Rehabilitation clinics need a lower-limb exoskeleton walker: a wheeled frame with two powered legs. In it, adults who cannot yet carry their own weight practise steps over the floor with one therapist beside them. They come in from behind, often from a wheelchair, are raised from sitting to standing, and lean on hands and forearms. When the stop is pressed or power fails, the legs must hold. The therapist must then be able to free them and let the user down by hand. Staff change the battery without tools.

The walker is used indoors on level floors and wiped clean between users. The maker welds tubular steel mobility aids, 150 of these a year. Two fitters assemble with hand tools, and the maker can keep mould tools for at most five shapes.

| Need | Target or limit |
|---|---|
| User | up to 120 kg |
| User's hip joint above floor | 890 to 990 mm |
| Hip to knee; knee to ankle | 420 to 470 mm; 410 to 460 mm |
| Torque at each hip and knee | 45 N·m lasting, 95 N·m briefly |
| Hip motion | 10° back to 50° forward, 50°/s |
| Knee motion | straight to 85°, 80°/s |
| Raising the user | at least 220 mm, within 30 s |
| Forearm support | 1,100 to 1,300 mm high, bears 1,200 N |
| Knee gives way | 600 N forward at each shin |
| User slumps back at the waist | 1,200 N |
| Sideways push at a toe | 150 N |
| Width rolling straight; length | 900 mm; 1,100 mm |
| Mass | 135 kg |
| Running time | 6 h a charge |

---

**1. What the loads ask**

Three cases size most of the structure: 1,200 N on the seat, 600 N forward at a shin, and 150 N sideways at a toe. The last looks small, but its lever is the whole leg. At the top rails it makes 150 N × 1.13 m = 170 N·m.

**2. A frame open at the rear**

The two legs with their hip units weigh about 34 kg. Hung on the user's body, that would burden someone who cannot stand, so the frame carries them.

A rear cross-member would stiffen the frame but block the way in. I join two bent side hoops in their front half only, with a 76 mm bottom beam, a clamped crossbar and the forearm table. The hoops are 38 x 4 mm S355 tube, 720 mm apart, which leaves 682 mm between the tubes. Even with all 1,200 N of forearm load at the middle of one rail, 1,200 N × 820 mm / 4 = 246 N·m gives 75 MPa.

The beam lies 193 mm up, in the way of a straight leg swung far forward. I accept that and limit the stride in the controller.

**3. Raising the user from between the legs**

An overhead hoist needs a tall frame and a sling. A column under the seat needs a base where the feet walk. A lever from the front needs neither.

- The lever is 263 mm long and pivots on a centre arm. A strut carries the pivot down to the beam. Without it 1,200 N × 0.59 m = 700 N·m would twist the crossbar and bend the front posts.
- A second link makes a parallelogram, so the saddle stays level. It also takes the tilt when the user sits further forward or back, so that does not load the actuator.
- A 115 mm stroke turns the lever 57°. The saddle's top goes from 544 to 795 mm, and a pinned post adds up to 100 mm.
- The actuator works hardest at the bottom: 1,200 N × 0.239 m / 0.092 m = 3.1 kN, against its 6 kN. Its worm holds without power, and a ring on the rod lowers the user by hand.

**4. Hips that float**

With fixed hips, a straight 805 mm leg swung 12.5° lifts its foot 19 mm, and a stance foot that leaves the floor cannot push the frame on. So each hip rides on a vertical profile rail and floats ±12 mm about its setting. A ball lock pin sets the height in 11 holes, 13 mm apart, from 872 to 1,002 mm. A lifted leg hangs on that pin.

The rail sits on a 15 mm S355 hanger, bolted under a 12 mm shelf on the hoop. The shelf's slots let each hip move 10 mm inward.

**5. One joint module, used four times**

A worm gear would hold by itself, but nobody could then free the leg by hand. A strain wave set, 100 to 1, fits in a flat drum and can be driven back once its brake opens.

| Item | Gives | Needed |
|---|---|---|
| Motor, 0.75 N·m × 100 × 0.7 | 52 N·m | 45 N·m |
| Reducer | 52 N·m rated, 107 N·m peak | 45 and 95 N·m |
| Brake, 1.3 N·m × 100 | 130 N·m | 104 N·m at the knee, from 600 N at a shin |

With the longest leg nearly straight at 20°, the hip needs about (12 × 0.07 + 7 × 0.25 + 6 × 0.12 + 5.7 × 0.25) kg·m × 9.81 = 46 N·m. These are the user's thigh and lower leg, then the machine's. The knee needs about 31 N·m with the shank level. With the thigh at 50° and the shank upright, the hip needs about (12 × 0.15 + 7 × 0.36 + 6 × 0.27 + 5.7 × 0.36) kg·m × 9.81 = 78 N·m, so that pose can only be held briefly.

One crossed roller bearing, 120 mm across, carries the link round the gear. Hardened pins in an arc groove are the hard stops, one at the knee and two at the hip.

**6. Tangs and links**

The output plate ends in a tang 40 x 10 mm, held in a slotted block by one M8 bolt and two spring pins that remove play. The toe load bends the hip's tang the flat way: 150 N × 0.92 m / 667 mm³ = 207 MPa, and slightly more at its holes. That is too near yield for 6061, so output plates and knee carriers are 7075-T6.

Each link is a 24.8 mm tube sliding in a 30 mm tube with a slit mouth and a clamp collar. A key takes the twist, and the ends of its groove stop the 100 mm of travel. Clamping alone would let a slack collar turn the foot.

**7. Power, stop and cables**

The battery holds 21.6 V × 23.1 Ah = 499 Wh, which gives 6.2 h at an estimated mean of 80 W. It lies in the console under the forearms, behind a door with two thumb screws, so staff change it without tools.

The stop button's two contacts each drop one of two relays in series, so either one cuts the drives and the brakes close. A held button under the console opens all four brakes with the motors dead. A reserve battery beside the controller feeds it too: the brakes' supply takes about 30 W, so 21.6 V × 0.8 Ah = 17 Wh last about half an hour. Leg cables loop behind the hip with slack for its rise and swing. The outer covers' cable slots are open at the rim, so a cover lifts off with its cable plugged in.

**Making**

- Frame: mainly bent or sawn tube and laser-cut plate, welded in jigs and powder coated. This suits 150 a year, as it needs no moulds.
- Joint housings and caps: turned, because their seats must run true. Output plates are milled from laser-cut blanks.
- Covers: three ABS mouldings, each serving left and right, with cable slots or openings milled afterwards. With the pad's foam mould that makes four tools.
- Console: folded 1.5 and 2 mm sheet.
- Bought: motors, gear sets, bearings, brakes, actuator, profile rails, castors, batteries, display and buckles.

**Assembly and service**

1. Weld and coat the frame groups and links.
2. Screw the front castors to the beam. Join the sides to the table, stand them on the beam's posts and fit the rear castors.
3. Clamp on the crossbar. Pin the strut, lever, level link, seat and actuator.
4. Fill the console and screw it under the table.
5. Build the four joints and both legs on the bench, then bolt the legs under the shelves.
6. Fit the pad and grips, plug in the cables, then fit the belt, handset and battery.

A knee joint comes out of its carrier by four M6 screws once its cover and board are off and its link is unpinned. At the hip the carrier has to come off its carriage first.

**Check against the brief**

- User 120 kg: met. The actuator has a factor of 1.9, and four 110 kg castors carry about 240 kg in all.
- Hip height: met, 872 to 1,002 mm.
- Leg lengths: met, 410 to 510 mm and 395 to 495 mm.
- Torque: 45 N·m is met by ratings, but the motor's heat under its closed cover is to be tested. The short 95 N·m is within the gear's peak, but asks 1.36 N·m of a 0.75 N·m motor, so it is to be tested too. First the motor's maker must state its peak torque; if that is less, a longer motor is needed.
- Speed: 60 and 90°/s intended, up to 1,500 rpm at the motor; to be tested under load.
- Hip motion: 15° back to 60° forward, but forward only with the knee bent. With it straight, the footplate reaches the beam at 26°, or a little sooner on longer legs, so the target is missed for a straight leg. With a 470 mm thigh the left cuff can touch the lift's motor at about 49°, so 50° is also missed for the longest legs, which the controller stops at 47° by the thigh length entered on the display. Clearing a straight leg would take a longer frame: are these limits enough for the clinics?
- Knee motion: met, straight to 100°.
- Holding and freeing the legs: met, with a flat battery too. The brakes hold without power, and the reserve battery feeds the release button, which would otherwise need the charger or a spare battery. The controller tests the reserve at each start, and takes no step on a weak one.
- Raising: met, 251 mm in 23 s.
- Forearm support: met, 1,200 mm high, and by calculation for 1,200 N: at the middle of the table's cross tube it makes 1,200 N × 0.72 m / 4 = 216 N·m, or 119 MPa in S235.
- Shin load: not yet shown, even with the foot on the floor. On the longest leg the hip end takes 600 N × 0.37 m / 1.00 m = 222 N, which makes 222 N × 0.47 m = 104 N·m at the knee. Its brake holds 130, but the gear's peak is 107, so little is left. That peak is for repeated loads; the gear's maker must confirm its limit for a rare jolt before release. With the foot lifted, 600 N × 0.63 m = 378 N·m would overpower the hip's brake. So the controller may lift a foot only with the saddle raised under the user. The lift's encoder can't see how the post is pinned, so the controller takes no step until the therapist has confirmed this on the display.
- Waist load: the anchors hold 600 N each. With the castors locked, 1,200 N at 1.06 m could tip the frame backwards, since its own weight resists only about half that moment and a seated user adds about 270 N·m. Stability is missed at this load, so the therapist has to steady the frame. That is too much for a hand: each hoop needs a fold-out anti-tip arm behind its castor, its reach worked out for an empty saddle.
- Toe load: met by calculation. The hip shelf, with peak hip torque added, reaches about 205 MPa in S355.
- Width: met, about 810 mm over the handset, and 894 mm with castors turned to their widest.
- Length: met with the anti-tip arms folded, at most 982 mm. Out, they would only just balance the slump at 636 N·m / 1,180 N = 0.54 m behind the castors. They must reach further, by a margin set once the frame is weighed, so 1,100 mm is then missed: can the clinics accept that?
- Mass: about 120 kg by estimate; to be weighed, with the arms.
- Running time: not shown. The 6.2 h rest on an estimated draw, and 6 h allow 499 Wh / 6 h = 83 W. The mean draw must be measured; above that, a larger battery is needed.
- Wiping: met. Plain cloth, felt and bare webbing would need washing, so the cuffs are coated cloth lined with closed-cell foam, and the straps are coated webbing. The pad's leather must be a sealed grade. Hooks don't hold on coated cloth, so a cam buckle closes each cuff. Coated webbing is slippery, so its hold in the buckles must be tested, in the belt's at the slump load.
- Mould tools: met, four.
- Way in from behind: not shown. The rear castors leave 640 mm when straight and 546 mm turned inward, and the hip lock pins 384 mm. The hips move only inward, so a wider user needs them set further apart: how wide are the clinics' users and wheelchairs?
- Hand tools: enough for the screws, pins and nuts. The bearings, dowels and clinch parts need a press as well, so the maker must say whether the two fitters have one.

To the buyer: the anti-tip arms are not in the model that follows. They hold up its release, as do the makers' word on the knees' gears and the motors' peak, the measured draw, the widths asked for above and the test of the webbing in its buckles.

design.py (build123d, millimetres) builds the pieces and their assembly, and ends with product, the parts list, where each made piece names the folder of its shop programs. Its other words: bodies: what moves as one, the first standing still; joins: how the copies of a body hold; joints: a tree, each at 0 in the pose drawn; stops: copies that meet at the end of a range; loops: pins that close a linkage; couples: gears, screws, belts and cables; rolls: how it runs on the floor; springs: their two ends; cables: drawn only; order: each copy with the way it comes from, and how far; show: about six seconds of the product at work; along: threaded on before the wire is fixed; carries: the load of its use; yearly: how many are made in a year; spec: the ratings, loads, sizes and flows of such a product; drives: what moves each axis; tools: tool points with their payload. Part 1 of 5:

FILE: design.py
"""Lower-limb rehabilitation exoskeleton walker: a castored steel frame, two powered legs and a saddle lift.

x runs along the bottom beam toward the user's left, y rearward from the front posts, z up from the floor.
"""
import math
from functools import cache

from build123d import *


# ---- Walking frame
HOOP_X, HOOP_LENGTH, RAIL_Z, HOOP_BEND = 360, 820, 1130, 76
TUBE, TUBE_WALL = 38, 4
SMALL_TUBE, SMALL_WALL = 32, 3
COPE_BLUNT = 8  # a coped tube ends this far short of the other tube's axis
SIDE_RAIL_Z, CROSSBAR_Z, BEAM_Z, POST_TOP = 715, 606, 193, 300
BEAM, BEAM_WALL, BEAM_LENGTH, BEAM_CAP = 76, 6, 800, 3
POST_SCREWS_Z = (256, 286)
SPIGOT, SPIGOT_DOWN, SPIGOT_COLLAR, SPIGOT_UP = 29.6, 60, 10, 30
TABLE_SCREWS_Y, SLEEVE, SLEEVE_WALL, SLEEVE_LONG = (168, 310), 12, 1.5, 37  # sleeves, welded in and dressed flush, keep the screws from crushing the rail
POST_CLIPS_Z, CORD_CLIP_Y, CLIP, LOOM_CLIP, CLIP_BAND = (820, 1030), 400, (6, 11.5), (12, 14), 1.2  # a clip's bore, and its reach from the screw
CLAMP_IN, CLAMP_OUT, CLAMP_HIGH, CLAMP_LOW, CLAMP_DEEP, CLAMP_GAP = 98, 25, 34, 25, 24, 0.5
CLAMP_SCREW, CLAMP_NOSE, CLAMP_EDGE = 63, 18, 5
CENTRE_SLEEVE, CENTRE_SLEEVE_LONG = 42, 86
CROSSBAR_END, CROSSBAR_CLIPS = HOOP_X - TUBE / 2 - 1, (90, 225)
# ---- Castors
WHEEL, WHEEL_WIDE, WHEEL_GAP, TYRE, TRAIL, CASTOR_HIGH, CASTOR_Y = 100, 21, 34, 6, 30, 130, 12
CASTOR_PLATE, CASTOR_HOLES, CASTOR_FLANGE, CASTOR_RACE = (66, 96, 8), (44, 74), 3, 16
INSERT_FLANGE, INSERT_LONG, CASTOR_STEM = 4, 30, 12
# ---- Saddle lift
ARM_RISE, FORK_PIN, ROD_PIN, PIVOT, STRUT_PIN = 4, (0, 672), (352, 705), (384, 584), (64, 186)
LIFT_STROKE, STRUT_VENT = 115, 100
SEAT_PIN, LINK_DROP = (605, 726), (22, -64)  # lever and level link are the long sides of a parallelogram, which keeps the saddle level
PIN, PIVOT_PIN, PIVOT_BUSH = 10, 12, 14
FORK_GAP, FORK_EAR, FORK_FOOT, FORK_FLOOR = 30, 10, 621, 650
HEAD_WIDE, HEAD_LONG, HEAD_TOP, HEAD_ARCH, HEAD_SLOT, HEAD_SLOT_TOP, HEAD_SLOT_CORNER = 60, 52, 76, 24, 41, 32, 11
LEVER_GAP, LEVER_PLATE = 28, 6
LEVER_OUTLINE = [(-19, -25, 18), (160, 22, 60), (245, 147, 16), (216, 166, 16), (140, 52, 30), (84, 48, 22), (62, 113, 40),  # behind the rod's pin
                 (-46, 143, 14), (-54, 107, 14), (33, 84, 8), (33, 22, 8), (-19, 19, 18)]
LEVER_SPACER, LEVER_SPACER_AT = 24, (56, 60)
LEVEL_LINK, LEVEL_LINK_WIDE, LEVEL_BUSH, EAR_GAP, LUG_FOOT, LUG_NOSE = 12, 24, 12, 13, 44, 13
SEAT_Y, SEAT_SOCKET, SEAT_SOCKET_Z, SEAT_LOCK_Z, SEAT_FLANGE = 660, 38, (652, 727), 690, (20, 1)
SADDLE_POST, SADDLE_POST_LONG, SADDLE_POST_TOP, SADDLE_STEP, SADDLE_STEPS = 28, 210, 777, 25, 4
SADDLE_AHEAD, SADDLE_HIGH, SADDLE_SCREW_Z, SADDLE_THREAD = 72, 18, -40, 15  # from the post's top
LOCK_PIN, LOCK_GRIP, LOCK_TIP, LOCK_HOLE, LOCK_DRAW = 8, 40, 8, 8.1, 55  # ball lock pins set the heights of saddle and hips
EYE_TONGUE, EYE_TIP, EYE_NECK, EYE_COLLAR, EYE_PLUG = 27, 15, 24, 30, 45
ACTUATOR_LONG = math.dist(FORK_PIN, ROD_PIN)
ACTUATOR_TILT = math.degrees(math.atan2(ROD_PIN[1] - FORK_PIN[1], ROD_PIN[0] - FORK_PIN[0]))
STRUT_LONG = math.dist(STRUT_PIN, PIVOT)
STRUT_TILT = math.degrees(math.atan2(PIVOT[1] - STRUT_PIN[1], PIVOT[0] - STRUT_PIN[0]))
LEVER_LONG, EAR_HALF = math.dist(PIVOT, SEAT_PIN), EAR_GAP / 2 + LEVER_PLATE
# ---- Table, pad and grips
GRIP_X, GRIP_Y, GRIP_END, GRIP_LEAN, GRIP_BEND, GRIP_HIGH, GRIP_SLEEVE = 240, -2, 400, 22, 56, 175, 41
STUB, STUB_BLUNT, STUB_THREAD = 30, (9, 13), 32
TABLE_Z, TABLE_PLATE, TABLE_INSET = RAIL_Z + SMALL_TUBE / 2, 5, 12
PAD_HALF = [(188, 149, 45), (245, 102, 45), (352, 102, 50), (352, 420, 40), (195, 420, 45), (150, 335, 50)]
PAD_BOARD, PAD_FOAM, PAD_COVER, PAD_EDGE = 12, 36, 1, 35
PAD_SCREWS, PAD_PILOT = [(x, y) for x in (-290, 290) for y in (205, 365)], 2.5
# ---- Console
CONSOLE_HALF, CONSOLE_FRONT, CONSOLE_STEP, CONSOLE_REAR, CONSOLE_FLOOR, CONSOLE_TOP = 186, 25, 146, 292, 1080, 1160
TRAY, HOOD, TRAY_BEND, TRAY_FLANGE = 2, 1.5, 12, 26
CONSOLE_SCREWS = [(x, y) for x in (-203, 203) for y in (195, 283)]
DISPLAY_CUT, DISPLAY_Y, STOP_AT, STOP_HOLE = (167, 102), 85, (-143, 88), 16.2
GUARD, GUARD_HIGH, GUARD_WALL, GUARD_FLOOR = 42, 22, 2.5, 1.5
BATTERY, BATTERY_Y, BATTERY_PLAY, BATTERY_GAP, BATTERY_PAD = (150, 120, 80), 222, 0.5, 4, (100, 60, 6)
DOOR_ENDS, DOOR_SCREW_X, DOOR_SCREW_Y, DOOR_STUDS_Y, DOOR_SLIDE = (-140, 104), 92, 238, (206, 260), 12
DOOR_STUD, DOOR_STUD_HEAD, DOOR_STUD_SEAT, DOOR_STUD_FLANGE, DOOR_PLAY = 5.4, 8.8, 9, (11, 0.6), 0.4
BATTERY_PLUG, BATTERY_PLUG_AT, LEAD_PLUG, PLUG_NOSE, BATTERY_NOTCH = (16, 8, 16), (-42, 60), 22, 7, (60, 31)  # the XT60 on its side, and the notch that lets it out of the floor while plugged
DOOR_Z = TABLE_Z - BATTERY_GAP - BATTERY[2]
RESERVE, RESERVE_AT = (56, 44, 30), (138, 79)  # the battery that feeds the release button when the main one is flat
SWITCH_AT, SWITCH_CUT, JACK_AT, JACK_HOLE, RELEASE_AT = (-120, 44), (19.2, 12.9), (-152, 44), 8.2, (120, 44)
OUTLET_Z, OUTLET_THREAD, OUTLET_FRONT, OUTLET_BACK, OUTLET_PLUG = 1102, 16, 11.5, 12, 39  # GX16 sockets in the console's back
OUTLETS = {"left hip": 118, "right hip": -170, "left knee": 92, "right knee": -144, "actuator": 170, "handset": 144}
CONTROLLER, CONTROLLER_AT, CONTROLLER_HOLES, CONTROLLER_PROP, CONTROLLER_LIFT, BOARD = (190, 108), (0, DISPLAY_Y), (152, 90), (-14, 9), 10, 1.6
CONTROLLER_PLUGS = {"left hip": (82, 16), "left knee": (82, 31), "right hip": (-82, 16), "right knee": (-82, 31), "actuator": (82, -16), "handset": (82, -32),
                    "battery": (-54, 43), "display": (20, -47), "stop": (-82, -8), "switch": (-38, -46), "charger": (-82, -28), "release": (-58, -46), "reserve": (82, 0)}
HANDSET_Y, HANDSET_SWING, CORD_Y, CORD_COIL, CORD_TURNS, CORD_PITCH = 422, 7, 424, 15, 48, 5
# ---- Legs
HIP_Y, HIP_Z, THIGH, SHANK, STANCE, ADJUST = 530, 872, 410, 395, 7, 100
HIP_RANGE, KNEE_RANGE, ANKLE_RANGE = (-15, 60), (0, 100), 15
HIP_STEP, HIP_STEPS, FLOAT = 13, 10, 12  # the hips are pinned up to 130 higher, and float about each setting, so that the stance foot bears on the floor
HIP_X = 256  # inner face of the hip's output plate
BLOCK, BLOCK_LONG, BLOCK_EDGE, BLOCK_SLOT, BLOCK_BOLT, SLOT_PLAY = 40, 44, 3, 22, 11, 0.1
TANG, LINK_PIN, LINK_PINS = BLOCK_SLOT - 0.5, 6, (-13, 13)  # two spring pins beside each bolt carry the joint's torque without play
BLOCK_CHAMBER, BLOCK_WEB, BLOCK_SOCKET, WELD_CHAMFER, BLOCK_CLIP_Z, BLOCK_CLIP_THREAD, KNEE_CLIP_TURN = 25.2, 3, 6, 3, 31, 7, 35
OUTPUT_BLOCK, CARRIER_BLOCK = 86, 72  # from a joint's axis to the link block
COLLAR, COLLAR_HIGH, COLLAR_GAP, COLLAR_FLAT, MOUTH_GAP, LEAD_IN = 39, 22, 4, 19, 2, 0.5  # the gaps lie between the block and the collar or the outer tube
COLLAR_LUG, COLLAR_LUG_WIDE, COLLAR_SLIT, COLLAR_SCREW, COLLAR_BOSS, GUIDE_AT, GUIDE_HOLE = 30, 22, 2, (23.5, 11), 23, 16, 5.2
LEG_TUBE, LEG_WALL, TUBE_SLIT, INNER_TUBE, INNER_BORE, INNER_LONG = 30, 2.5, 35, 24.8, 13, 185
LINK_KEY, LINK_KEY_LONG, LINK_KEY_Z, GUIDE_FLOOR = 5, 20, 14, 9.7  # the key that takes a link's twist, from the outer tube's mouth
THIGH_TUBE = THIGH - OUTPUT_BLOCK - CARRIER_BLOCK - 2 * BLOCK_LONG - MOUTH_GAP
ANKLE_TOP, ANKLE_NECK, ANKLE_SHOULDER, ANKLE_TOE, ANKLE_FLOOR, ANKLE_TONGUE, ANKLE_PIN, ANKLE_BUSH, ANKLE_SOCKET = 46, 24, 16, 9, 10, 20, 8, 10, 12
SHANK_TUBE = SHANK - OUTPUT_BLOCK - BLOCK_LONG - MOUTH_GAP - ANKLE_TOP + ANKLE_SOCKET
BASE_LONG, BASE_WIDE, BASE_NOSE, BASE_GAP, BASE_DOWN, BASE_SCREW, BASE_THREAD = 50, 40, 12, 20.4, 52, 11, 19
SPRING_Y, SPRING_POCKET, SPRING_SLOT_Y, SPRING_OUTER, SPRING_WIRE, SPRING_FREE, SPRING_FITTED, SPRING_COILS = 15, 12, 13, 11, 2.2, 42.5, 38, 10  # they end level with the axis
FOOT_X, FOOTPLATE, SOLE = 118, 8, 10
FOOT_OUTLINE = [(-72, -145, 30), (72, -145, 30), (72, -40, 10), (130, -28, 8), (130, 28, 8), (56, 62, 20), (52, 115, 42), (-52, 115, 42), (-72, -20, 80)]
HEEL, HEEL_Y, HEEL_LEG, HEEL_HIGH, HEEL_SHEET = 44, 60, 25, 45, 3
STRAP, STRAP_WIDE, STRAP_ARCH, STRAP_BEND, STRAP_FOOT, STRAP_SCREW, STRAPS = 3, 36, 52, 34, 72, 65, {"toe": (-100, 62), "instep": (-56, 94)}
STRAP_END, STRAP_WASHER, LADDER_WIDE, LADDER_TAIL, BUCKLE_HALF, BUCKLE_FLOOR = -18, (9, 4.3, 0.8), 20, 62, 16, 5  # a ratchet buckle on each strap draws in a ladder from the foot's inner side
CUFF, CUFF_SHELL, CUFF_CLOTH, CUFF_LINING, CUFF_LEG, CUFF_SHELL_SPAN = 83, 2.5, 3, 5, 20, (-210, -108)  # outer radius; heights from the knee's axis
CUFF_RIB, CUFF_RIB_Z, CUFF_RIB_RADIUS, CUFF_RIB_CENTRE, CUFF_RIB_END = 10, -127, 95, (11, -4), -60
CUFF_TOP, CUFF_BOTTOM, CUFF_OPENING = (-17, 47), (-203, -14), 30  # mean height and its rise toward the front
FLAP, FLAP_SPAN, FLAP_SWEEP = 3, (-153, -103), 140
CUFF_BUCKLE, CUFF_BUCKLE_TURN = (20, 6, 5), 40  # its sweep, its height over the flap and its reach beside it; and how far it sits from the rear toward the outer side
BELT, BELT_WIDE, BELT_TOP, BELT_HALF, BELT_FRONT, BELT_BEND = 6, 50, 1084, 172, 378, 104
BELT_SCREWS_Y, BELT_CLAMP, BACK_STRAP, BUCKLE_Y, BUCKLE_BAR, BUCKLE_BAR_X, BACK_TAIL = (648, 680), (56, 50, 5), 2, 655, 5, 37, 100
# ---- Hip shelf; x as on the frame, y from the hip's axis
SHELF, SHELF_SLOT = 12, 10
SHELF_Z = RAIL_Z - TUBE / 2 - SHELF
SHELF_OUTLINE = [(300, -74, 8), (368, -74, 14), (368, 60, 14), (296, 170, 14), (242, 170, 10), (242, 50, 8), (329, 50, 6), (329, -48, 6), (300, -48, 8)]  # the hip rises through its bay
SHELF_SCREWS, SHELF_CLIPS = [(264, 86), (312, 86), (264, 150), (290, 150)], [(321.5, -62), (321.5, 68)]
# ---- Hip slide, carrier and covers, about the joint's axis: x to the rear, y up, z outward
HANGER, HANGER_Z, MAST, HANGER_FOOT, HANGER_LEG = 15, -38, 26, 158, (86, 166)
HANGER_OUTLINE = [(-MAST, 73), (0, 64, 70), (MAST, 73), (MAST, 232, 6), (HANGER_LEG[0], 232, 6), (HANGER_LEG[0], HANGER_FOOT, 8), (HANGER_LEG[1], HANGER_FOOT, 8), (HANGER_LEG[1], 240, 10),
                  (120, 277, 20), (MAST, 277, 6), (MAST, 330, 4), (0, 330, 4), (-MAST, 296, 10)]  # the slide has one stage, so its mast ends level with the pad
FLANGE_IN = HIP_X + HANGER_Z + HANGER
FLANGE_OUTLINE = [(FLANGE_IN, 52), (330, 52, 10), (330, 100, 10), (300, HANGER_LEG[1], 10), (FLANGE_IN, HANGER_LEG[1])]
TRACK, TRACK_WAIST, TRACK_SINK, TRACK_PITCH, TRACK_X, TRACK_Y = (23, 260, 22), 16.6, 9, 60, 14, 198.5  # profile rail 25
CARRIAGE, CARRIAGE_STEEL, CARRIAGE_GAP, CARRIAGE_HOLES, CARRIAGE_THREAD, CARRIAGE_Y, LOCK_WASHER = (48, 104.6, 40), 78.6, 5.5, (35, 50), 8, 133.5, (13.5, 6.5, 2.5)  # its long carriage
TRACK_Z = HANGER_Z + HANGER
SLIDE_X, SLIDE_Y, TOWER_X, TOWER_Y, TOWER_FOOT, LOCK_SLOT, LOCK_POCKET, LOCK_POCKET_Z = (-30, 38), (93, 174), (-30, -10.5), (93, 136), TRACK_Z + 0.5, 8.4, 10, -3
HIP_LOCK, SLIDE_STOP_X = (-18, 114), -14
CARRIER, CARRIER_RING, CARRIER_NECK, CARRIER_TOP, CARRIER_CLIP = 10, 70, 76, 206, (48.5, 0)
PILLARS, PILLAR, PILLAR_STUD, PILLAR_NECK, PILLAR_THREAD = [(-31, 75), (31, 75), (-31, 182)], 8, 9, (3.8, 2), 10
NECK_BOSS, COVER_RIB, COVER_RIB_PLAY, COVER_RIBS, SPRUE_HOLE = 9.5, 0.9, 0.3, (0, 180, 245, 295), 8
NECK_SCREWS, NECK_SLOT, NECK_OPEN = [(-31, 197), (31, 197)], 9.5, (35, 86)  # the inner cover is slotted for the lock pin, and open behind for the hanger
COVER_WALL, COVER_EDGE, COVER_FACE, DISC, DISC_THICK, DRAFT, SHUT_OFF = 2.5, 14, 96, 88, 1, 1, 3
HIP_DRUM, HIP_BACK, HIP_SEAM, SEAM_GAP, HIP_SLOT, HIP_SLOT_END, HIP_CHIN, CHIN_PROUD = 82, -44, 5, 0.3, 16, 6, 78, 1
NECK_HALF, NECK_TOP, NECK_BACK, NECK_FACE, NECK_FLARE, NECK_EDGE, NECK_BACK_EDGE = 42, 214, -42, 70, 60, 10, 6
KNEE_DRUM, KNEE_RIM, KNEE_NOTCH, KNEE_NOTCH_TOP = 78, 12, 43, 65
CABLE_SLOT, HIP_SLOT_AT, KNEE_SLOT_AT, COVER_BOSS, COVER_BOSS_FLOOR, KEY_HOLE = 10, (60, 52), (25, 54), 9.5, 2, 6  # where a drum's cable slot ends, to the rear and outward
# ---- Joint module, one for hips and knees
OUTPUT, OUTPUT_THICK, OUTPUT_SEAT, OUTPUT_PILOT, OUTPUT_POCKET, OUTPUT_SINK = 148, 10, 76, 3, 52, 9.5
RING_BORE, RING_OD, RING_WIDE, RING_PITCH, RING_IN_PCD, RING_OUT_PCD, RING_SINK, RING_Z = 55, 120, 15, 85, 65, 105, 5.4, 11  # crossed roller bearing
SPLINE_OD, SPLINE_WIDE, SPLINE_PCD, SPLINE_PITCH, SPLINE_Z, RATIO = 70, 7.5, 62, 50.8, 30, 100  # strain wave set, size 20
CUP_BOSS, CUP_BORE, CUP_PCD, CUP_BOSS_THICK, CUP_WASHER, WAVE_HUB, WAVE_LONG = 32, 16, 24, 4.3, (37, 8, 2), 20.9, 12.2
CUP_Z = SPLINE_Z - 21.3
CUP_PILOT_TOP = CUP_Z + CUP_BOSS_THICK - 0.5
STATOR_OD, STATOR_BORE, STACK, WINDING, AIR_GAP, ROTOR_BORE, STATOR_Z = 70, 51, 10, 5, 0.6, 40, 51  # frameless motor 70 x 10
BEARING_BORE, BEARING_OD, BEARING_WIDE, BEARING_SPLIT, FRONT_BEARING_Z, REAR_BEARING_Z = 12, 21, 5, 15, 46, 65  # 6801
HOUSING, HOUSING_RIM, HOUSING_BACK, HOUSING_PILOT, HOUSING_TUBE, HOUSING_TOP, HOUSING_WALL_Z, HOUSING_BOSS = 140, 12, 37, 84, 83, 70.5, 45, 32
MOTOR_CAVITY, LEAD_NOTCH, LEAD_NOTCH_Z, CAP_PCD, CAP_THREAD, CAP_TOP = 68, 10, 62, 77, 7, 73
O_RING, O_CORD, O_DEPTH = 92, 1.5, 1.15
STOP_RADIUS, STOP_PIN, STOP_PIN_LONG, STOP_PIN_Z, STOP_GROOVE, STOP_SWEEP = 65, 6, 35, 6, 6.6, 120  # the pin goes on into the carrier, so a joint fits it one way only
HIP_CLOCK, KNEE_CLOCK = HIP_RANGE[1] - STOP_SWEEP / 2, -STOP_SWEEP / 2  # where the link points with the pin in the middle of its groove
SECOND_PIN = 42  # so far round, a second pin stops a hip at 18 degrees of extension
SHAFT, SHAFT_BORE, SHAFT_ENDS, KEY, KEY_LONG, KEY_DEPTH, KEYS_Z = 9, 3.6, (27.5, 81), 3, 8, 1.8, (36, 76)
SHAFT_SEAT, BEARING_SEAT, CIRCLIP_GROOVE, CIRCLIP_SLOT = BEARING_BORE + 0.01, BEARING_OD + 0.02, 8.6, 1.1  # bearing seats k5 and H7; DIN 471
WAVE_WASHER, SHAFT_SEAL, SHAFT_SEAL_Z, ROD_SEAL, ROD_BUSH = (20.6, 17, 1), (19, 3), 42.6, (6, 2), (4, 3)  # outside, and height
BRAKE, BRAKE_LONG, BRAKE_FLANGE, BRAKE_PCD = 56, 14, 2, 63
ROD, ROD_LONG, ROD_Z, ROD_SEAT, ROD_TIP, HOLDER, HOLDER_Z, MAGNET, MAGNET_THICK = 3, 82, 2.4, 2.98, 0.7, 8, 81.5, 6, 2.5
STANDOFF, DRIVER = 16, 116
DRIVER_Z = CAP_TOP + STANDOFF
DRIVER_PLUGS = {"bus": (0, 49), "motor": (0, -50), "hall": (-18, -48), "brake": (43, -25)}  # on the board
LINK_Z, CARRIER_Z = OUTPUT_THICK / 2, HOUSING_BACK + CARRIER / 2
THIGH_X = HIP_X + LINK_Z
KNEE_X = THIGH_X - CARRIER_Z
SHANK_X = KNEE_X + LINK_Z
KNEE_Y, KNEE_Z = HIP_Y - THIGH * math.sin(math.radians(STANCE)), HIP_Z - THIGH * math.cos(math.radians(STANCE))
ANKLE_Z = KNEE_Z - SHANK
PILLAR_LONG = HOUSING_BACK - NECK_BACK - COVER_WALL

# Turned outlines, as (diameter, z); a third number is a chamfer
RING_TOP, SPLINE_TOP, HOLDER_TOP = RING_Z + RING_WIDE, SPLINE_Z + SPLINE_WIDE, ROD_Z + ROD_LONG + MAGNET_THICK
HOUSING_GEAR_SIDE = [(RING_OD + 0.02, HOUSING_RIM, 0.5), (RING_OD + 0.02, RING_TOP), (O_RING + 2 * O_CORD, RING_TOP), (O_RING + 2 * O_CORD, RING_TOP + O_DEPTH), (88, RING_TOP + O_DEPTH),
                     (88, SPLINE_Z + 1), (SPLINE_OD + 0.02, SPLINE_Z + 1, 0.5), (SPLINE_OD + 0.02, SPLINE_TOP), (54, SPLINE_TOP), (54, SPLINE_TOP + 1), (24, SPLINE_TOP + 1), (24, SHAFT_SEAL_Z), (SHAFT_SEAL[0], SHAFT_SEAL_Z, 0.3)]
HOUSING_MOTOR_SIDE = [(STATOR_OD + 0.05, HOUSING_TOP, 0.5), (STATOR_OD + 0.05, STATOR_Z), (BEARING_SEAT, STATOR_Z, 0.3), (BEARING_SEAT, FRONT_BEARING_Z), (SHAFT_SEAL[0], FRONT_BEARING_Z)]
HOUSING_OUTSIDE = [(HOUSING_TUBE, HOUSING_TOP, 0.3), (HOUSING_TUBE, HOUSING_BACK + CARRIER + 1), (HOUSING_PILOT - 0.03, HOUSING_BACK + CARRIER), (HOUSING_PILOT - 0.03, HOUSING_BACK),
                   (HOUSING, HOUSING_BACK, 0.5), (HOUSING, HOUSING_RIM, 0.5)]
SHAFT_OUTSIDE = [(SHAFT - 0.01, SHAFT_ENDS[0], 0.3), (SHAFT - 0.01, SPLINE_Z + WAVE_LONG), (SHAFT_SEAT, SPLINE_Z + WAVE_LONG, 0.3), (SHAFT_SEAT, STATOR_Z), (14.5, STATOR_Z), (14.5, STATOR_Z + 1),
                 (ROTOR_BORE - 0.03, STATOR_Z + 1, 0.5), (ROTOR_BORE - 0.03, STATOR_Z + STACK + 2), (43, STATOR_Z + STACK + 2), (43, REAR_BEARING_Z - 1), (14.5, REAR_BEARING_Z - 1), (14.5, REAR_BEARING_Z),
                 (SHAFT_SEAT, REAR_BEARING_Z), (SHAFT_SEAT, HOUSING_TOP, 0.3), (SHAFT - 0.01, HOUSING_TOP), (SHAFT - 0.01, SHAFT_ENDS[1], 0.3)]
CAP_OUTSIDE = [(30, REAR_BEARING_Z, 0.5), (30, HOUSING_TOP - 1.5), (STATOR_OD + 0.02, HOUSING_TOP - 1.5, 0.3), (STATOR_OD + 0.02, HOUSING_TOP), (HOUSING_TUBE, HOUSING_TOP), (HOUSING_TUBE, CAP_TOP)]
CAP_SHOULDER = REAR_BEARING_Z + BEARING_WIDE + WAVE_WASHER[2]
CAP_INSIDE = [(BEARING_SEAT, REAR_BEARING_Z, 0.3), (BEARING_SEAT, CAP_SHOULDER), (WAVE_WASHER[1], CAP_SHOULDER), (WAVE_WASHER[1], CAP_TOP)]
ROD_OUTSIDE = [(ROD, 0, ROD_TIP), (ROD, ROD_LONG, 0.3)]
PILLAR_OUTSIDE = [(5, -PILLAR_STUD, 0.6), (5, -PILLAR_NECK[1]), (PILLAR_NECK[0], -PILLAR_NECK[1]), (PILLAR_NECK[0], 0)]
SPIGOT_OUTSIDE = [(SPIGOT, -SPIGOT_DOWN, 1.5), (SPIGOT, 0), (TUBE, 0), (TUBE, SPIGOT_COLLAR), (SPIGOT, SPIGOT_COLLAR), (SPIGOT, SPIGOT_COLLAR + SPIGOT_UP, 1.5)]
INSERT_OUTSIDE = [(SPIGOT, INSERT_LONG, 1.5), (SPIGOT, INSERT_FLANGE), (TUBE, INSERT_FLANGE), (TUBE, 0)]
EYE_OUTSIDE = [(SMALL_TUBE - 2 * SMALL_WALL - 0.4, EYE_PLUG, 1), (SMALL_TUBE - 2 * SMALL_WALL - 0.4, EYE_COLLAR), (SMALL_TUBE, EYE_COLLAR), (SMALL_TUBE, -EYE_TIP, 2)]

PITCH = {3: 0.5, 4: 0.7, 5: 0.8, 6: 1, 8: 1.25, 10: 1.5, 12: 1.75}  # ISO metric coarse
CLEAR = {3: 3.4, 4: 4.5, 5: 5.5, 6: 6.6, 8: 9}  # ISO 273 medium
SIDES = (1, -1)
CUT, UP = Mode.SUBTRACT, (Align.CENTER, Align.CENTER, Align.MIN)
X, Y, Z = Vector(1, 0, 0), Vector(0, 1, 0), Vector(0, 0, 1)


# ---------------------------------------------------------------- features
def polar(radius, angle, z=0):
    return Vector(radius * math.cos(math.radians(angle)), radius * math.sin(math.radians(angle)), z)


def circle_of(pcd, count, start=0):
    return [tuple(polar(pcd / 2, start + 360 * k / count))[:2] for k in range(count)]


def grid(dx, dy, about=(0, 0)):
    return [(about[0] + i * dx / 2, about[1] + j * dy / 2) for i in (-1, 1) for j in (-1, 1)]


def bar(d, start, end, mode=Mode.ADD):
    """A round bar, or with CUT a hole, from point to point."""
    way = Vector(end) - Vector(start)
    with Locations(Plane(start, z_dir=way)):
        Cylinder(d / 2, way.length, align=UP, mode=mode)


def boss(d, z0, z1, at=((0, 0),), mode=Mode.ADD):
    with Locations(*[(x, y, z0) for x, y in at]):
        Cylinder(d / 2, z1 - z0, align=UP, mode=mode)


def holes(d, z0, z1, at=((0, 0),)):
    boss(d, z0, z1, at, CUT)


def block(x, y, z, mode=Mode.ADD):
    """A box between the limits (low, high) on each axis."""
    with Locations((x[0], y[0], z[0])):
        Box(x[1] - x[0], y[1] - y[0], z[1] - z[0], align=Align.MIN, mode=mode)


def lead_in(d, z, way, size=LEAD_IN):
    """Chamfers the mouth, at z, of a bore that runs on along way, 1 or -1."""
    revolve(turned((d - size, z), (d + 2 * size, z), (d - size, z + 1.5 * size * way)), Axis.Z, mode=CUT)


def tapped(d, mouth, way, depth):
    """A blind tapped hole: the thread, and the tap drill three pitches deeper."""
    bar(d, mouth, Vector(mouth) + way * depth, CUT)
    bar(round(d - PITCH[d] + 0.01, 1), mouth, Vector(mouth) + way * (depth + 3 * PITCH[d]), CUT)


def rounded_path(points, closed):
    """Lines and arcs through corners (x, y) or (x, y, radius)."""
    spots, stops = [Vector(p[0], p[1]) for p in points], []
    for k, (p, here) in enumerate(zip(points, spots)):
        if len(p) < 3 or not p[2]:
            stops.append((here, None, here))
            continue
        back, on = (spots[k - 1] - here).normalized(), (spots[(k + 1) % len(spots)] - here).normalized()
        half = math.radians(back.get_angle(on)) / 2
        run = p[2] / math.tan(half)
        stops.append((here + back * run, here + (back + on).normalized() * (p[2] / math.sin(half) - p[2]), here + on * run))
    edges = []
    for k, (first, middle, last) in enumerate(stops):
        if (k or closed) and (first - stops[k - 1][2]).length > 1e-6:
            edges.append(Edge.make_line(stops[k - 1][2], first))
        if middle is not None:
            edges.append(Edge.make_three_point_arc(first, middle, last))
    return Wire(edges)


def outline(points, plane=Plane.XY):
    """A sketch through corners (x, y) or (x, y, radius)."""
    face = Face(rounded_path(points, True))
    return plane * (face if face.normal_at().Z > 0 else -face)


def rectangle(dx, dy, radius, about=(0, 0)):
    return [(about[0] + i * dx / 2, about[1] + j * dy / 2, radius) for i, j in ((-1, -1), (1, -1), (1, 1), (-1, 1))]


def mirrored(half):
    return [*half, *[(-p[0], *p[1:]) for p in reversed(half)]]


def chamfered(steps):
    """A closed turned outline with its chamfers drawn out."""
    spots, out = [Vector(p[0] / 2, p[1]) for p in steps], []
    for k, (p, here) in enumerate(zip(steps, spots)):
        near = [here + (other - here).normalized() * p[2] for other in (spots[k - 1], spots[(k + 1) % len(spots)])] if len(p) > 2 else [here]
        out += [(v.X, v.Y) for v in near]
    return out


def turned(*steps):
    """The half section of a turned piece, through (diameter, z) or (diameter, z, chamfer)."""
    return outline(chamfered(steps), Plane.XZ)


def folded(line, thick, plane=Plane.XY):
    """The section of a bent sheet whose middle runs through (x, y) or (x, y, inside radius)."""
    spots, sides = [Vector(p[0], p[1]) for p in line], []
    ways = [(b - a).normalized() for a, b in zip(spots, spots[1:])]
    for hand in (1, -1):
        side = []
        for k, (p, here) in enumerate(zip(line, spots)):
            before, after = ways[max(k - 1, 0)], ways[min(k, len(ways) - 1)]
            normal = Z.cross(before + after).normalized()
            spot = here + normal * (hand * thick / 2 / normal.dot(Z.cross(before)))
            side.append((spot.X, spot.Y, p[2] + thick * (hand * before.cross(after).Z < 0) if len(p) > 2 else 0))
        sides += side[::hand]
    return outline(sides, plane)


def keyhole(radius, half, length, blend):
    """A disc with a neck along +y, blended into it."""
    with BuildSketch() as sketch:
        Circle(radius)
        Rectangle(2 * half, length, align=(Align.CENTER, Align.MIN))
        fillet([v for v in sketch.vertices() if abs(abs(v.X) - half) < 1e-3 and 0 < v.Y < length - 1], blend)
    return sketch.sketch.face()


def top_edges(part, end=-1):
    return part.faces().sort_by(Axis.Z)[end].outer_wire().edges()


def tube(d, wall, start, end):
    bar(d, start, end)
    bar(d - 2 * wall, start, end, CUT)


def bent_tube(d, wall, corners):
    """A tube bent in the YZ plane."""
    path = Plane.YZ * rounded_path(corners, False)
    section = Plane(path @ 0, z_dir=path % 0) * Face(Wire.make_circle(d / 2), [Wire.make_circle(d / 2 - wall)])
    sweep(section, path)


# ---------------------------------------------------------------- walking frame
HOOP_CORNERS = [(0, POST_TOP + SPIGOT_COLLAR), (0, RAIL_Z, HOOP_BEND), (HOOP_LENGTH, RAIL_Z, HOOP_BEND), (HOOP_LENGTH, CASTOR_HIGH + INSERT_FLANGE)]
HOOP_HOLES = [*[(SLEEVE + 0.2, (-TUBE / 2, y, RAIL_Z), X, TUBE) for y in TABLE_SCREWS_Y], (CLEAR[8], (0, -TUBE / 2, CROSSBAR_Z), Y, TUBE),
              (4, (0, TUBE / 2, SIDE_RAIL_Z), -Y, 10)]  # the last vents the side rail
HOOP_CLIPS = [*[((0, TUBE / 2, z), -Y) for z in POST_CLIPS_Z], ((0, CORD_CLIP_Y, RAIL_Z - TUBE / 2), Z)]  # M4: mouth, and the way in


def make_side_hoop():
    with BuildPart() as hoop:
        bent_tube(TUBE, TUBE_WALL, HOOP_CORNERS)
        for d, mouth, way, depth in [*HOOP_HOLES, *[(4, *clip, 2 * TUBE_WALL) for clip in HOOP_CLIPS]]:
            bar(d, Vector(mouth) - way, Vector(mouth) + way * (depth + 1), CUT)
    return hoop.part


def make_side_rail():
    with BuildPart() as rail:
        tube(TUBE, TUBE_WALL, (0, COPE_BLUNT, 0), (0, HOOP_LENGTH - COPE_BLUNT, 0))
        holes(TUBE, -TUBE, TUBE, [(0, 0), (0, HOOP_LENGTH)])
    return rail.part


def make_rail_sleeve():
    with BuildPart() as sleeve:
        tube(SLEEVE, SLEEVE_WALL, (0, 0, -SLEEVE_LONG), (0, 0, 0))
    return sleeve.part


def make_hoop_spigot():
    with BuildPart() as spigot:
        revolve(turned((0, -SPIGOT_DOWN), *SPIGOT_OUTSIDE, (0, SPIGOT_COLLAR + SPIGOT_UP)), Axis.Z)
        for z in POST_SCREWS_Z:
            bar(8, (-TUBE, 0, z - POST_TOP), (TUBE, 0, z - POST_TOP), CUT)
    return spigot.part


def make_castor_insert():
    with BuildPart() as insert:
        revolve(turned((CASTOR_STEM, INSERT_LONG), *INSERT_OUTSIDE, (CASTOR_STEM, 0)), Axis.Z)
    return insert.part


def make_bottom_beam():
    with BuildPart() as beam:
        tube(BEAM, BEAM_WALL, (BEAM_CAP - BEAM_LENGTH / 2, 0, 0), (BEAM_LENGTH / 2 - BEAM_CAP, 0, 0))
        holes(TUBE + 0.2, -BEAM, BEAM, [(-HOOP_X, 0), (HOOP_X, 0)])
        holes(6, -BEAM, 0)  # vent
    return beam.part


def make_beam_cap():
    with BuildPart() as cap:
        boss(BEAM, 0, BEAM_CAP)
    return cap.part


def make_beam_post():
    with BuildPart() as post:
        tube(TUBE, TUBE_WALL, (0, 0, CASTOR_HIGH + CASTOR_PLATE[2]), (0, 0, POST_TOP))
        for z in POST_SCREWS_Z:
            bar(CLEAR[8], (0, 0, z), (-TUBE, 0, z), CUT)
    return post.part


def make_castor_plate():
    with BuildPart() as plate:
        extrude(outline(rectangle(*CASTOR_PLATE[:2], 6)), CASTOR_PLATE[2])
        holes(6, 0, CASTOR_PLATE[2], grid(*CASTOR_HOLES))
    return plate.part


def make_crossbar():
    with BuildPart() as crossbar:
        tube(TUBE, TUBE_WALL, (-CROSSBAR_END, 0, 0), (CROSSBAR_END, 0, 0))
        for side in SIDES:
            bar(CLEAR[8], (side * (HOOP_X - CLAMP_SCREW), -TUBE, 0), (side * (HOOP_X - CLAMP_SCREW), TUBE, 0), CUT)
        bar(4, (0, 0, 0), (0, TUBE, 0), CUT)  # vents the centre arm
        holes(4, -TUBE, 0, [(x, 0) for x in CROSSBAR_CLIPS])
    return crossbar.part


def make_centre_sleeve():
    """It stiffens the crossbar where the lift stands on it."""
    with BuildPart() as sleeve:
        tube(CENTRE_SLEEVE, (CENTRE_SLEEVE - TUBE - 0.2) / 2, (0, 0, -CENTRE_SLEEVE_LONG / 2), (0, 0, CENTRE_SLEEVE_LONG / 2))
        bar(4, (0, 0, 0), (CENTRE_SLEEVE, 0, 0), CUT)  # vent
    return sleeve.part


CLAMP_OUTLINE = [(-CLAMP_IN, -CLAMP_LOW, 6), (-22, -CLAMP_HIGH, 80), (CLAMP_OUT, -CLAMP_HIGH, 6), (CLAMP_OUT, CLAMP_HIGH, 6), (-22, CLAMP_HIGH, 80), (-CLAMP_IN, CLAMP_LOW, 6)]


def make_clamp_half():
    """The post lies along y, the crossbar toward -x."""
    with BuildPart() as clamp:
        extrude(outline(CLAMP_OUTLINE, Plane.XY.offset(CLAMP_GAP)), CLAMP_DEEP - CLAMP_GAP)
        fillet(top_edges(clamp), CLAMP_EDGE)
        nose = [(CLAMP_OUT - CLAMP_NOSE, CLAMP_DEEP + 1), (CLAMP_OUT - CLAMP_NOSE, CLAMP_DEEP + 0.02), (CLAMP_OUT + 0.02, CLAMP_DEEP + 0.02, CLAMP_NOSE), (CLAMP_OUT + 0.02, 0), (CLAMP_OUT + 5, 0), (CLAMP_OUT + 5, CLAMP_DEEP + 1)]
        extrude(outline(nose, Plane.XZ), CLAMP_HIGH + 1, both=True, mode=CUT)
        holes(CLEAR[8], 0, CLAMP_DEEP, [(0, 0), (-CLAMP_SCREW, 0)])
        bar(TUBE, (0, -2 * CLAMP_HIGH, 0), (0, 2 * CLAMP_HIGH, 0), CUT)
        bar(TUBE, (-CLAMP_IN - 1, 0, 0), (-2, 0, 0), CUT)
    return clamp.part


# ---------------------------------------------------------------- saddle lift
ARM_BLUNT, ARM_LONG = COPE_BLUNT + 4, (PIVOT[0] - HEAD_LONG / 2) / math.cos(math.radians(ARM_RISE))


def make_centre_arm():
    with BuildPart() as arm:
        tube(TUBE, TUBE_WALL, (0, ARM_BLUNT, 0), (0, ARM_LONG + 5, 0))
        bar(CENTRE_SLEEVE, (-TUBE, 0, 0), (TUBE, 0, 0), CUT)
        split(bisect_by=Plane((0, ARM_LONG, 0), z_dir=Y.rotate(Axis.X, -ARM_RISE)), keep=Keep.BOTTOM)
    return arm.part


def make_fork_ear():
    """About the actuator's front pin."""
    half, foot = TUBE / 2, FORK_FOOT - FORK_PIN[1]
    with BuildPart() as ear:
        extrude(outline([(-half, foot), (half, foot), (half, half, half), (-half, half, half)]), FORK_EAR)
        holes(CENTRE_SLEEVE, 0, FORK_EAR, [(0, CROSSBAR_Z - FORK_PIN[1])])
        holes(PIN + 0.1, 0, FORK_EAR)
    return ear.part


FORK_WEB_FOOT = CROSSBAR_Z + math.sqrt((CENTRE_SLEEVE / 2) ** 2 - (TUBE / 2 - FORK_EAR) ** 2)


def make_fork_web():
    with BuildPart() as web:
        block((-FORK_GAP / 2, FORK_GAP / 2), (0, FORK_FLOOR - FORK_WEB_FOOT), (0, FORK_EAR))
    return web.part


def make_pivot_head():
    """About the lever's pivot, which lies along x."""
    half, r = HEAD_WIDE / 2, HEAD_LONG / 2
    with BuildPart() as head:
        extrude(outline([(-r, -r, r), (r, -r, r), (r, HEAD_TOP + 1), (-r, HEAD_TOP + 1)], Plane.YZ), half + 1, both=True)
        arch = [(HEAD_SLOT / 2, HEAD_SLOT_TOP, HEAD_SLOT_CORNER), (HEAD_SLOT / 2, -r - 1), (half, -r - 1), (half, HEAD_TOP, HEAD_ARCH)]
        extrude(outline(mirrored(arch), Plane.XZ), r + 1, both=True, mode=Mode.INTERSECT)
        bar(PIVOT_PIN + 0.05, (-half, 0, 0), (half, 0, 0), CUT)
    return head.part


def make_strut_tube():
    with BuildPart() as strut:
        tube(SMALL_TUBE, SMALL_WALL, (0, 0, EYE_COLLAR), (0, 0, STRUT_LONG - EYE_COLLAR))
        bar(4, (0, 0, STRUT_VENT), (0, SMALL_TUBE, STRUT_VENT), CUT)
    return strut.part


def make_strut_eye():
    with BuildPart() as eye:
        revolve(turned((0, EYE_PLUG), *EYE_OUTSIDE, (0, -EYE_TIP)), Axis.Z)
        for x in ((EYE_TONGUE / 2, SMALL_TUBE), (-SMALL_TUBE, -EYE_TONGUE / 2)):
            block(x, (-SMALL_TUBE, SMALL_TUBE), (-EYE_TIP, EYE_NECK), CUT)
        bar(PIVOT_PIN + 0.05, (-SMALL_TUBE, 0, 0), (SMALL_TUBE, 0, 0), CUT)
    return eye.part


def make_strut_lug():
    """About the beam's axis."""
    y, z = STRUT_PIN[0], STRUT_PIN[1] - BEAM_Z
    with BuildPart() as lug:
        extrude(outline([(24, -28), (y + 18, z - 16, 14), (y + 18, z + 16, 14), (24, 24)]), LEVER_PLATE)
        holes(BEAM, 0, LEVER_PLATE)
        holes(PIVOT_PIN + 0.1, 0, LEVER_PLATE, [(y, z)])
    return lug.part


LEVER_HOLES = [(PIVOT_BUSH, (0, 0)), *[(d + 0.1, (at[0] - PIVOT[0], at[1] - PIVOT[1])) for d, at in ((PIN, ROD_PIN), (PIVOT_PIN, SEAT_PIN))]]


def make_lift_plate():
    with BuildPart() as plate:
        extrude(outline(LEVER_OUTLINE), LEVER_PLATE)
        for d, at in LEVER_HOLES:
            holes(d, 0, LEVER_PLATE, [at])
    return plate.part


def make_lever_spacer():
    with BuildPart() as spacer:
        boss(LEVER_SPACER, 0, LEVER_GAP)
    return spacer.part


def make_level_link():
    with BuildPart() as link:
        with BuildSketch():
            SlotCenterPoint((LEVER_LONG / 2, 0), (0, 0), LEVEL_LINK_WIDE)
        extrude(amount=LEVEL_LINK)
        holes(LEVEL_BUSH, 0, LEVEL_LINK, [(0, 0), (LEVER_LONG, 0)])
    return link.part


def beside_tube(d):
    """How far from a tube's axis it meets a pair of ears."""
    return math.sqrt(d ** 2 - EAR_GAP ** 2) / 2


LUG_PIN = tuple(Vector(LINK_DROP).rotate(Axis.Z, -STRUT_TILT))[:2]


def make_link_lug():
    """About the lever's pivot, with x along the strut."""
    (x, y), foot = LUG_PIN, -beside_tube(SMALL_TUBE)
    with BuildPart() as lug:
        extrude(outline([(x + 2 - LUG_FOOT, foot), (x - LUG_NOSE, y - LUG_NOSE, 12), (x + LUG_NOSE + 2, y - LUG_NOSE, 10), (x + 2, foot)]), LEVER_PLATE)
        holes(PIN + 0.1, 0, LEVER_PLATE, [LUG_PIN])
    return lug.part


def make_seat_ear():
    """About the lever's rear pin."""
    rear, (low, high) = SEAT_Y - SEAT_PIN[0] - beside_tube(SEAT_SOCKET), [z - SEAT_PIN[1] for z in SEAT_SOCKET_Z]
    with BuildPart() as ear:
        extrude(outline([(rear, low + 2), (rear, high - 4), (-25, 26, 15), (14, -81, 10)]), LEVER_PLATE)
        holes(PIVOT_BUSH, 0, LEVER_PLATE)
        holes(PIN + 0.1, 0, LEVER_PLATE, [LINK_DROP])
    return ear.part


SEAT_SOCKET_INSIDE = [(SADDLE_POST + 0.2, SEAT_SOCKET_Z[1], 0.5), (SADDLE_POST + 0.2, SEAT_SOCKET_Z[0])]


def make_seat_socket():
    with BuildPart() as socket:
        revolve(turned(*SEAT_SOCKET_INSIDE, *[(SEAT_SOCKET, z) for z in SEAT_SOCKET_Z]), Axis.Z)
        bar(LOCK_HOLE, (-SEAT_SOCKET, 0, SEAT_LOCK_Z), (SEAT_SOCKET, 0, SEAT_LOCK_Z), CUT)
    return socket.part


SADDLE_HOLES_Z = [SEAT_LOCK_Z - SADDLE_POST_TOP - k * SADDLE_STEP for k in range(SADDLE_STEPS + 1)]


def make_saddle_post():
    """About its top."""
    with BuildPart() as post:
        boss(SADDLE_POST, -SADDLE_POST_LONG, 0)
        tapped(8, (SADDLE_POST / 2, 0, SADDLE_SCREW_Z), -X, SADDLE_THREAD)
        for z in SADDLE_HOLES_Z:
            bar(LOCK_HOLE, (-SADDLE_POST, 0, z), (SADDLE_POST, 0, z), CUT)
    return post.part


# ---------------------------------------------------------------- table, pad and console
GRIP_CORNERS = [(GRIP_END, 0), (GRIP_Y, 0, GRIP_BEND), (GRIP_Y, GRIP_HIGH)]


def make_grip_tube():
    with BuildPart() as grip:
        bent_tube(SMALL_TUBE, SMALL_WALL, GRIP_CORNERS)
    return grip.part


def make_table_stub():
    """From the grip tube's axis to the top rail's."""
    reach = HOOP_X - GRIP_X
    with BuildPart() as stub:
        bar(STUB, (STUB_BLUNT[0], 0, 0), (reach - STUB_BLUNT[1], 0, 0))
        bar(SMALL_TUBE, (0, -STUB, 0), (0, STUB, 0), CUT)
        bar(TUBE, (reach, -STUB, 0), (reach, STUB, 0), CUT)
        tapped(8, (reach - STUB_BLUNT[1], 0, 0), -X, STUB_THREAD)
    return stub.part


def make_table_cross_tube():
    with BuildPart() as cross:
        tube(SMALL_TUBE, SMALL_WALL, (COPE_BLUNT - GRIP_X, 0, 0), (GRIP_X - COPE_BLUNT, 0, 0))
        for side in SIDES:
            bar(SMALL_TUBE, (side * GRIP_X, -TUBE, 0), (side * GRIP_X, TUBE, 0), CUT)
        holes(4, -TUBE, 0)  # vent
    return cross.part


def pad_outline(inset):
    with BuildSketch() as sketch:
        add(outline(mirrored(PAD_HALF)))
        if inset:
            offset(amount=-inset)
    return sketch.sketch.face()


def make_table_plate():
    wide, rear, inner, back = PAD_HALF[2][0] - TABLE_INSET, PAD_HALF[3][1] - TABLE_INSET, PAD_HALF[5][0] + TABLE_INSET, PAD_HALF[5][1] - TABLE_INSET
    with BuildPart() as plate:
        extrude(outline(mirrored([(wide, CONSOLE_STEP + 1, 20), (wide, rear, 48), (inner + 42, rear, 30), (inner, back, 60)])), TABLE_PLATE)
        holes(5, 0, TABLE_PLATE, CONSOLE_SCREWS)
        holes(4, 0, TABLE_PLATE, PAD_SCREWS)
    return plate.part


def make_pad_board():
    with BuildPart() as board:
        extrude(pad_outline(PAD_COVER), PAD_BOARD, dir=Z)
        holes(PAD_PILOT, 0, PAD_BOARD, PAD_SCREWS)
        holes(8, 0, PAD_BOARD, CONSOLE_SCREWS)  # room for their tips
    return board.part


def cushion(inset, z0):
    """The pad's rounded body, so far inside its cover's outer face."""
    with BuildPart() as body:
        extrude(Pos(0, 0, z0) * pad_outline(inset), PAD_BOARD + PAD_FOAM + PAD_COVER - inset - z0, dir=Z)
        fillet(top_edges(body), PAD_EDGE + PAD_COVER - inset)
    return body.part


def make_pad_foam():
    with BuildPart() as foam:
        add(cushion(PAD_COVER, PAD_BOARD))
    return foam.part


def make_pad_cover():
    with BuildPart() as cover:
        add(cushion(0, 0))
        add(cushion(PAD_COVER, -1), mode=CUT)
    return cover.part


TRAY_FRONT, TRAY_REAR = CONSOLE_FRONT + HOOD, CONSOLE_REAR - TRAY
TRAY_LINE = mirrored([(CONSOLE_HALF + TRAY_FLANGE, TABLE_Z - TRAY / 2), (CONSOLE_HALF - TRAY / 2, TABLE_Z - TRAY / 2, TRAY), (CONSOLE_HALF - TRAY / 2, CONSOLE_FLOOR + TRAY / 2, TRAY_BEND)])
TRAY_RELIEF, TRAY_RELIEF_Z = 4, TABLE_Z - 3 * TRAY
OPENING_X, OPENING_FRONT, OPENING_REAR = BATTERY[0] / 2 + BATTERY_PLAY, BATTERY_Y - BATTERY[1] / 2 - BATTERY_PLAY, BATTERY_Y + BATTERY[1] / 2 + BATTERY_PLAY
BATTERY_OPENING = [(OPENING_X, OPENING_FRONT, 3), (OPENING_X, OPENING_REAR, 3), (-OPENING_X, OPENING_REAR, 3), (-OPENING_X, OPENING_FRONT + BATTERY_NOTCH[1], 3),
                   (-OPENING_X - BATTERY_NOTCH[0], OPENING_FRONT + BATTERY_NOTCH[1], 3), (-OPENING_X - BATTERY_NOTCH[0], OPENING_FRONT, 3)]
CONTROLLER_SCREWS = [*grid(*CONTROLLER_HOLES), CONTROLLER_PROP]
DOOR_SCREWS, DOOR_STUDS = [[(side * DOOR_SCREW_X, y) for side in SIDES for y in rows] for rows in ([DOOR_SCREW_Y], DOOR_STUDS_Y)]
CONTROLLER_POSTS = [(CONTROLLER_AT[0] + x, CONTROLLER_AT[1] + y) for x, y in CONTROLLER_SCREWS]
TRAY_HOLES = [(6.4, DOOR_SCREWS), (DOOR_STUD_SEAT, DOOR_STUDS), (4.2, CONTROLLER_POSTS), (JACK_HOLE, [JACK_AT]), (STOP_HOLE, [RELEASE_AT])]
TRAY_VENTS = [rectangle(50, 4, 2, (side * 125, y)) for side in SIDES for y in (104, 116, 128, 140)]


def end_wall(top, plane):
    """The console's outline across, up to that height."""
    return outline(mirrored([(CONSOLE_HALF, top), (CONSOLE_HALF, CONSOLE_FLOOR, TRAY_BEND + TRAY)]), plane)

def make_console_tray():
    cheek = [(TRAY_FRONT, TRAY_RELIEF_Z), (CONSOLE_STEP - HOOD, TRAY_RELIEF_Z), (CONSOLE_STEP - HOOD, CONSOLE_TOP - HOOD, HOOD), (TRAY_FRONT, CONSOLE_TOP - HOOD, HOOD)]
    with BuildPart() as tray:
        extrude(folded(TRAY_LINE, TRAY, Plane.XZ.offset(-TRAY_FRONT)), TRAY_REAR - TRAY_FRONT, dir=Y)
        block((-HOOP_X, HOOP_X), (0, CONSOLE_STEP + TRAY_RELIEF), (TRAY_RELIEF_Z, CONSOLE_TOP), CUT)
        for x in (-CONSOLE_HALF, CONSOLE_HALF - TRAY):
            extrude(outline(cheek, Plane.YZ.offset(x)), TRAY)
        for opening in (BATTERY_OPENING, rectangle(*SWITCH_CUT, 0, SWITCH_AT), *TRAY_VENTS):
            extrude(outline(opening, Plane.XY.offset(CONSOLE_FLOOR)), TRAY, mode=CUT)
        for d, at in TRAY_HOLES:
            holes(d, CONSOLE_FLOOR, CONSOLE_FLOOR + TRAY, at)
        holes(CLEAR[5], TABLE_Z - TRAY, TABLE_Z, CONSOLE_SCREWS)
    return tray.part


HOOD_LINE = [(CONSOLE_FRONT + HOOD / 2, CONSOLE_FLOOR), (CONSOLE_FRONT + HOOD / 2, CONSOLE_TOP - HOOD / 2, HOOD), (CONSOLE_STEP - HOOD / 2, CONSOLE_TOP - HOOD / 2, HOOD), (CONSOLE_STEP - HOOD / 2, TABLE_Z)]


def make_console_hood():
    with BuildPart() as hood:
        extrude(folded(HOOD_LINE, HOOD, Plane.YZ), CONSOLE_HALF + 1, both=True)
        extrude(end_wall(CONSOLE_TOP + 1, Plane.XZ), CONSOLE_REAR, dir=Y, mode=Mode.INTERSECT)
        extrude(outline(rectangle(*DISPLAY_CUT, 2, (0, DISPLAY_Y)), Plane.XY.offset(CONSOLE_TOP)), -HOOD, mode=CUT)
        holes(STOP_HOLE, CONSOLE_TOP - HOOD, CONSOLE_TOP, [STOP_AT])
    return hood.part


def make_console_back():
    with BuildPart() as back:
        extrude(end_wall(TABLE_Z, Plane.XY), TRAY)
        holes(OUTLET_THREAD + 0.2, 0, TRAY, [(x, OUTLET_Z) for x in OUTLETS.values()])
    return back.part


DOOR_HAT = mirrored([(BATTERY[0] / 2 + 3, CONSOLE_FLOOR - TRAY / 2, TRAY), (BATTERY[0] / 2 + 3, DOOR_Z - TRAY / 2, TRAY)])
DOOR_LINE = [(DOOR_ENDS[1], CONSOLE_FLOOR - TRAY / 2), *DOOR_HAT, (DOOR_ENDS[0], CONSOLE_FLOOR - TRAY / 2)]


def make_battery_door():
    """With its thumb screws out it still hangs on four studs, and keeps the battery until a hand slides it forward."""
    with BuildPart() as door:
        extrude(folded(DOOR_LINE, TRAY, Plane.XZ.offset(-BATTERY_Y)), BATTERY[1] / 2, both=True)
        holes(CLEAR[5], CONSOLE_FLOOR - TRAY, CONSOLE_FLOOR, DOOR_SCREWS)
        with BuildSketch(Plane.XY.offset(CONSOLE_FLOOR)):
            with Locations(*DOOR_STUDS):
                SlotCenterPoint((0, DOOR_SLIDE / 2), (0, 0), DOOR_STUD + DOOR_PLAY)
                with Locations((0, DOOR_SLIDE)):
                    Circle(DOOR_STUD_HEAD / 2 + DOOR_PLAY)
        extrude(amount=-TRAY, mode=CUT)
    return door.part


def make_battery_pad():
    """The door squeezes it by a third."""
    with BuildPart() as pad:
        extrude(outline(rectangle(*BATTERY_PAD[:2], 6)), BATTERY_PAD[2])
    return pad.part


def make_stop_guard():
    with BuildPart() as guard:
        boss(GUARD, 0, GUARD_HIGH)
        holes(GUARD - 2 * GUARD_WALL, GUARD_FLOOR, GUARD_HIGH)
        holes(STOP_HOLE + 0.2, 0, GUARD_FLOOR)
        extrude(outline(rectangle(22, 26, 6, (0, GUARD_HIGH)), Plane.YZ), GUARD, both=True, mode=CUT)  # room for the fingers that twist it free
    return guard.part
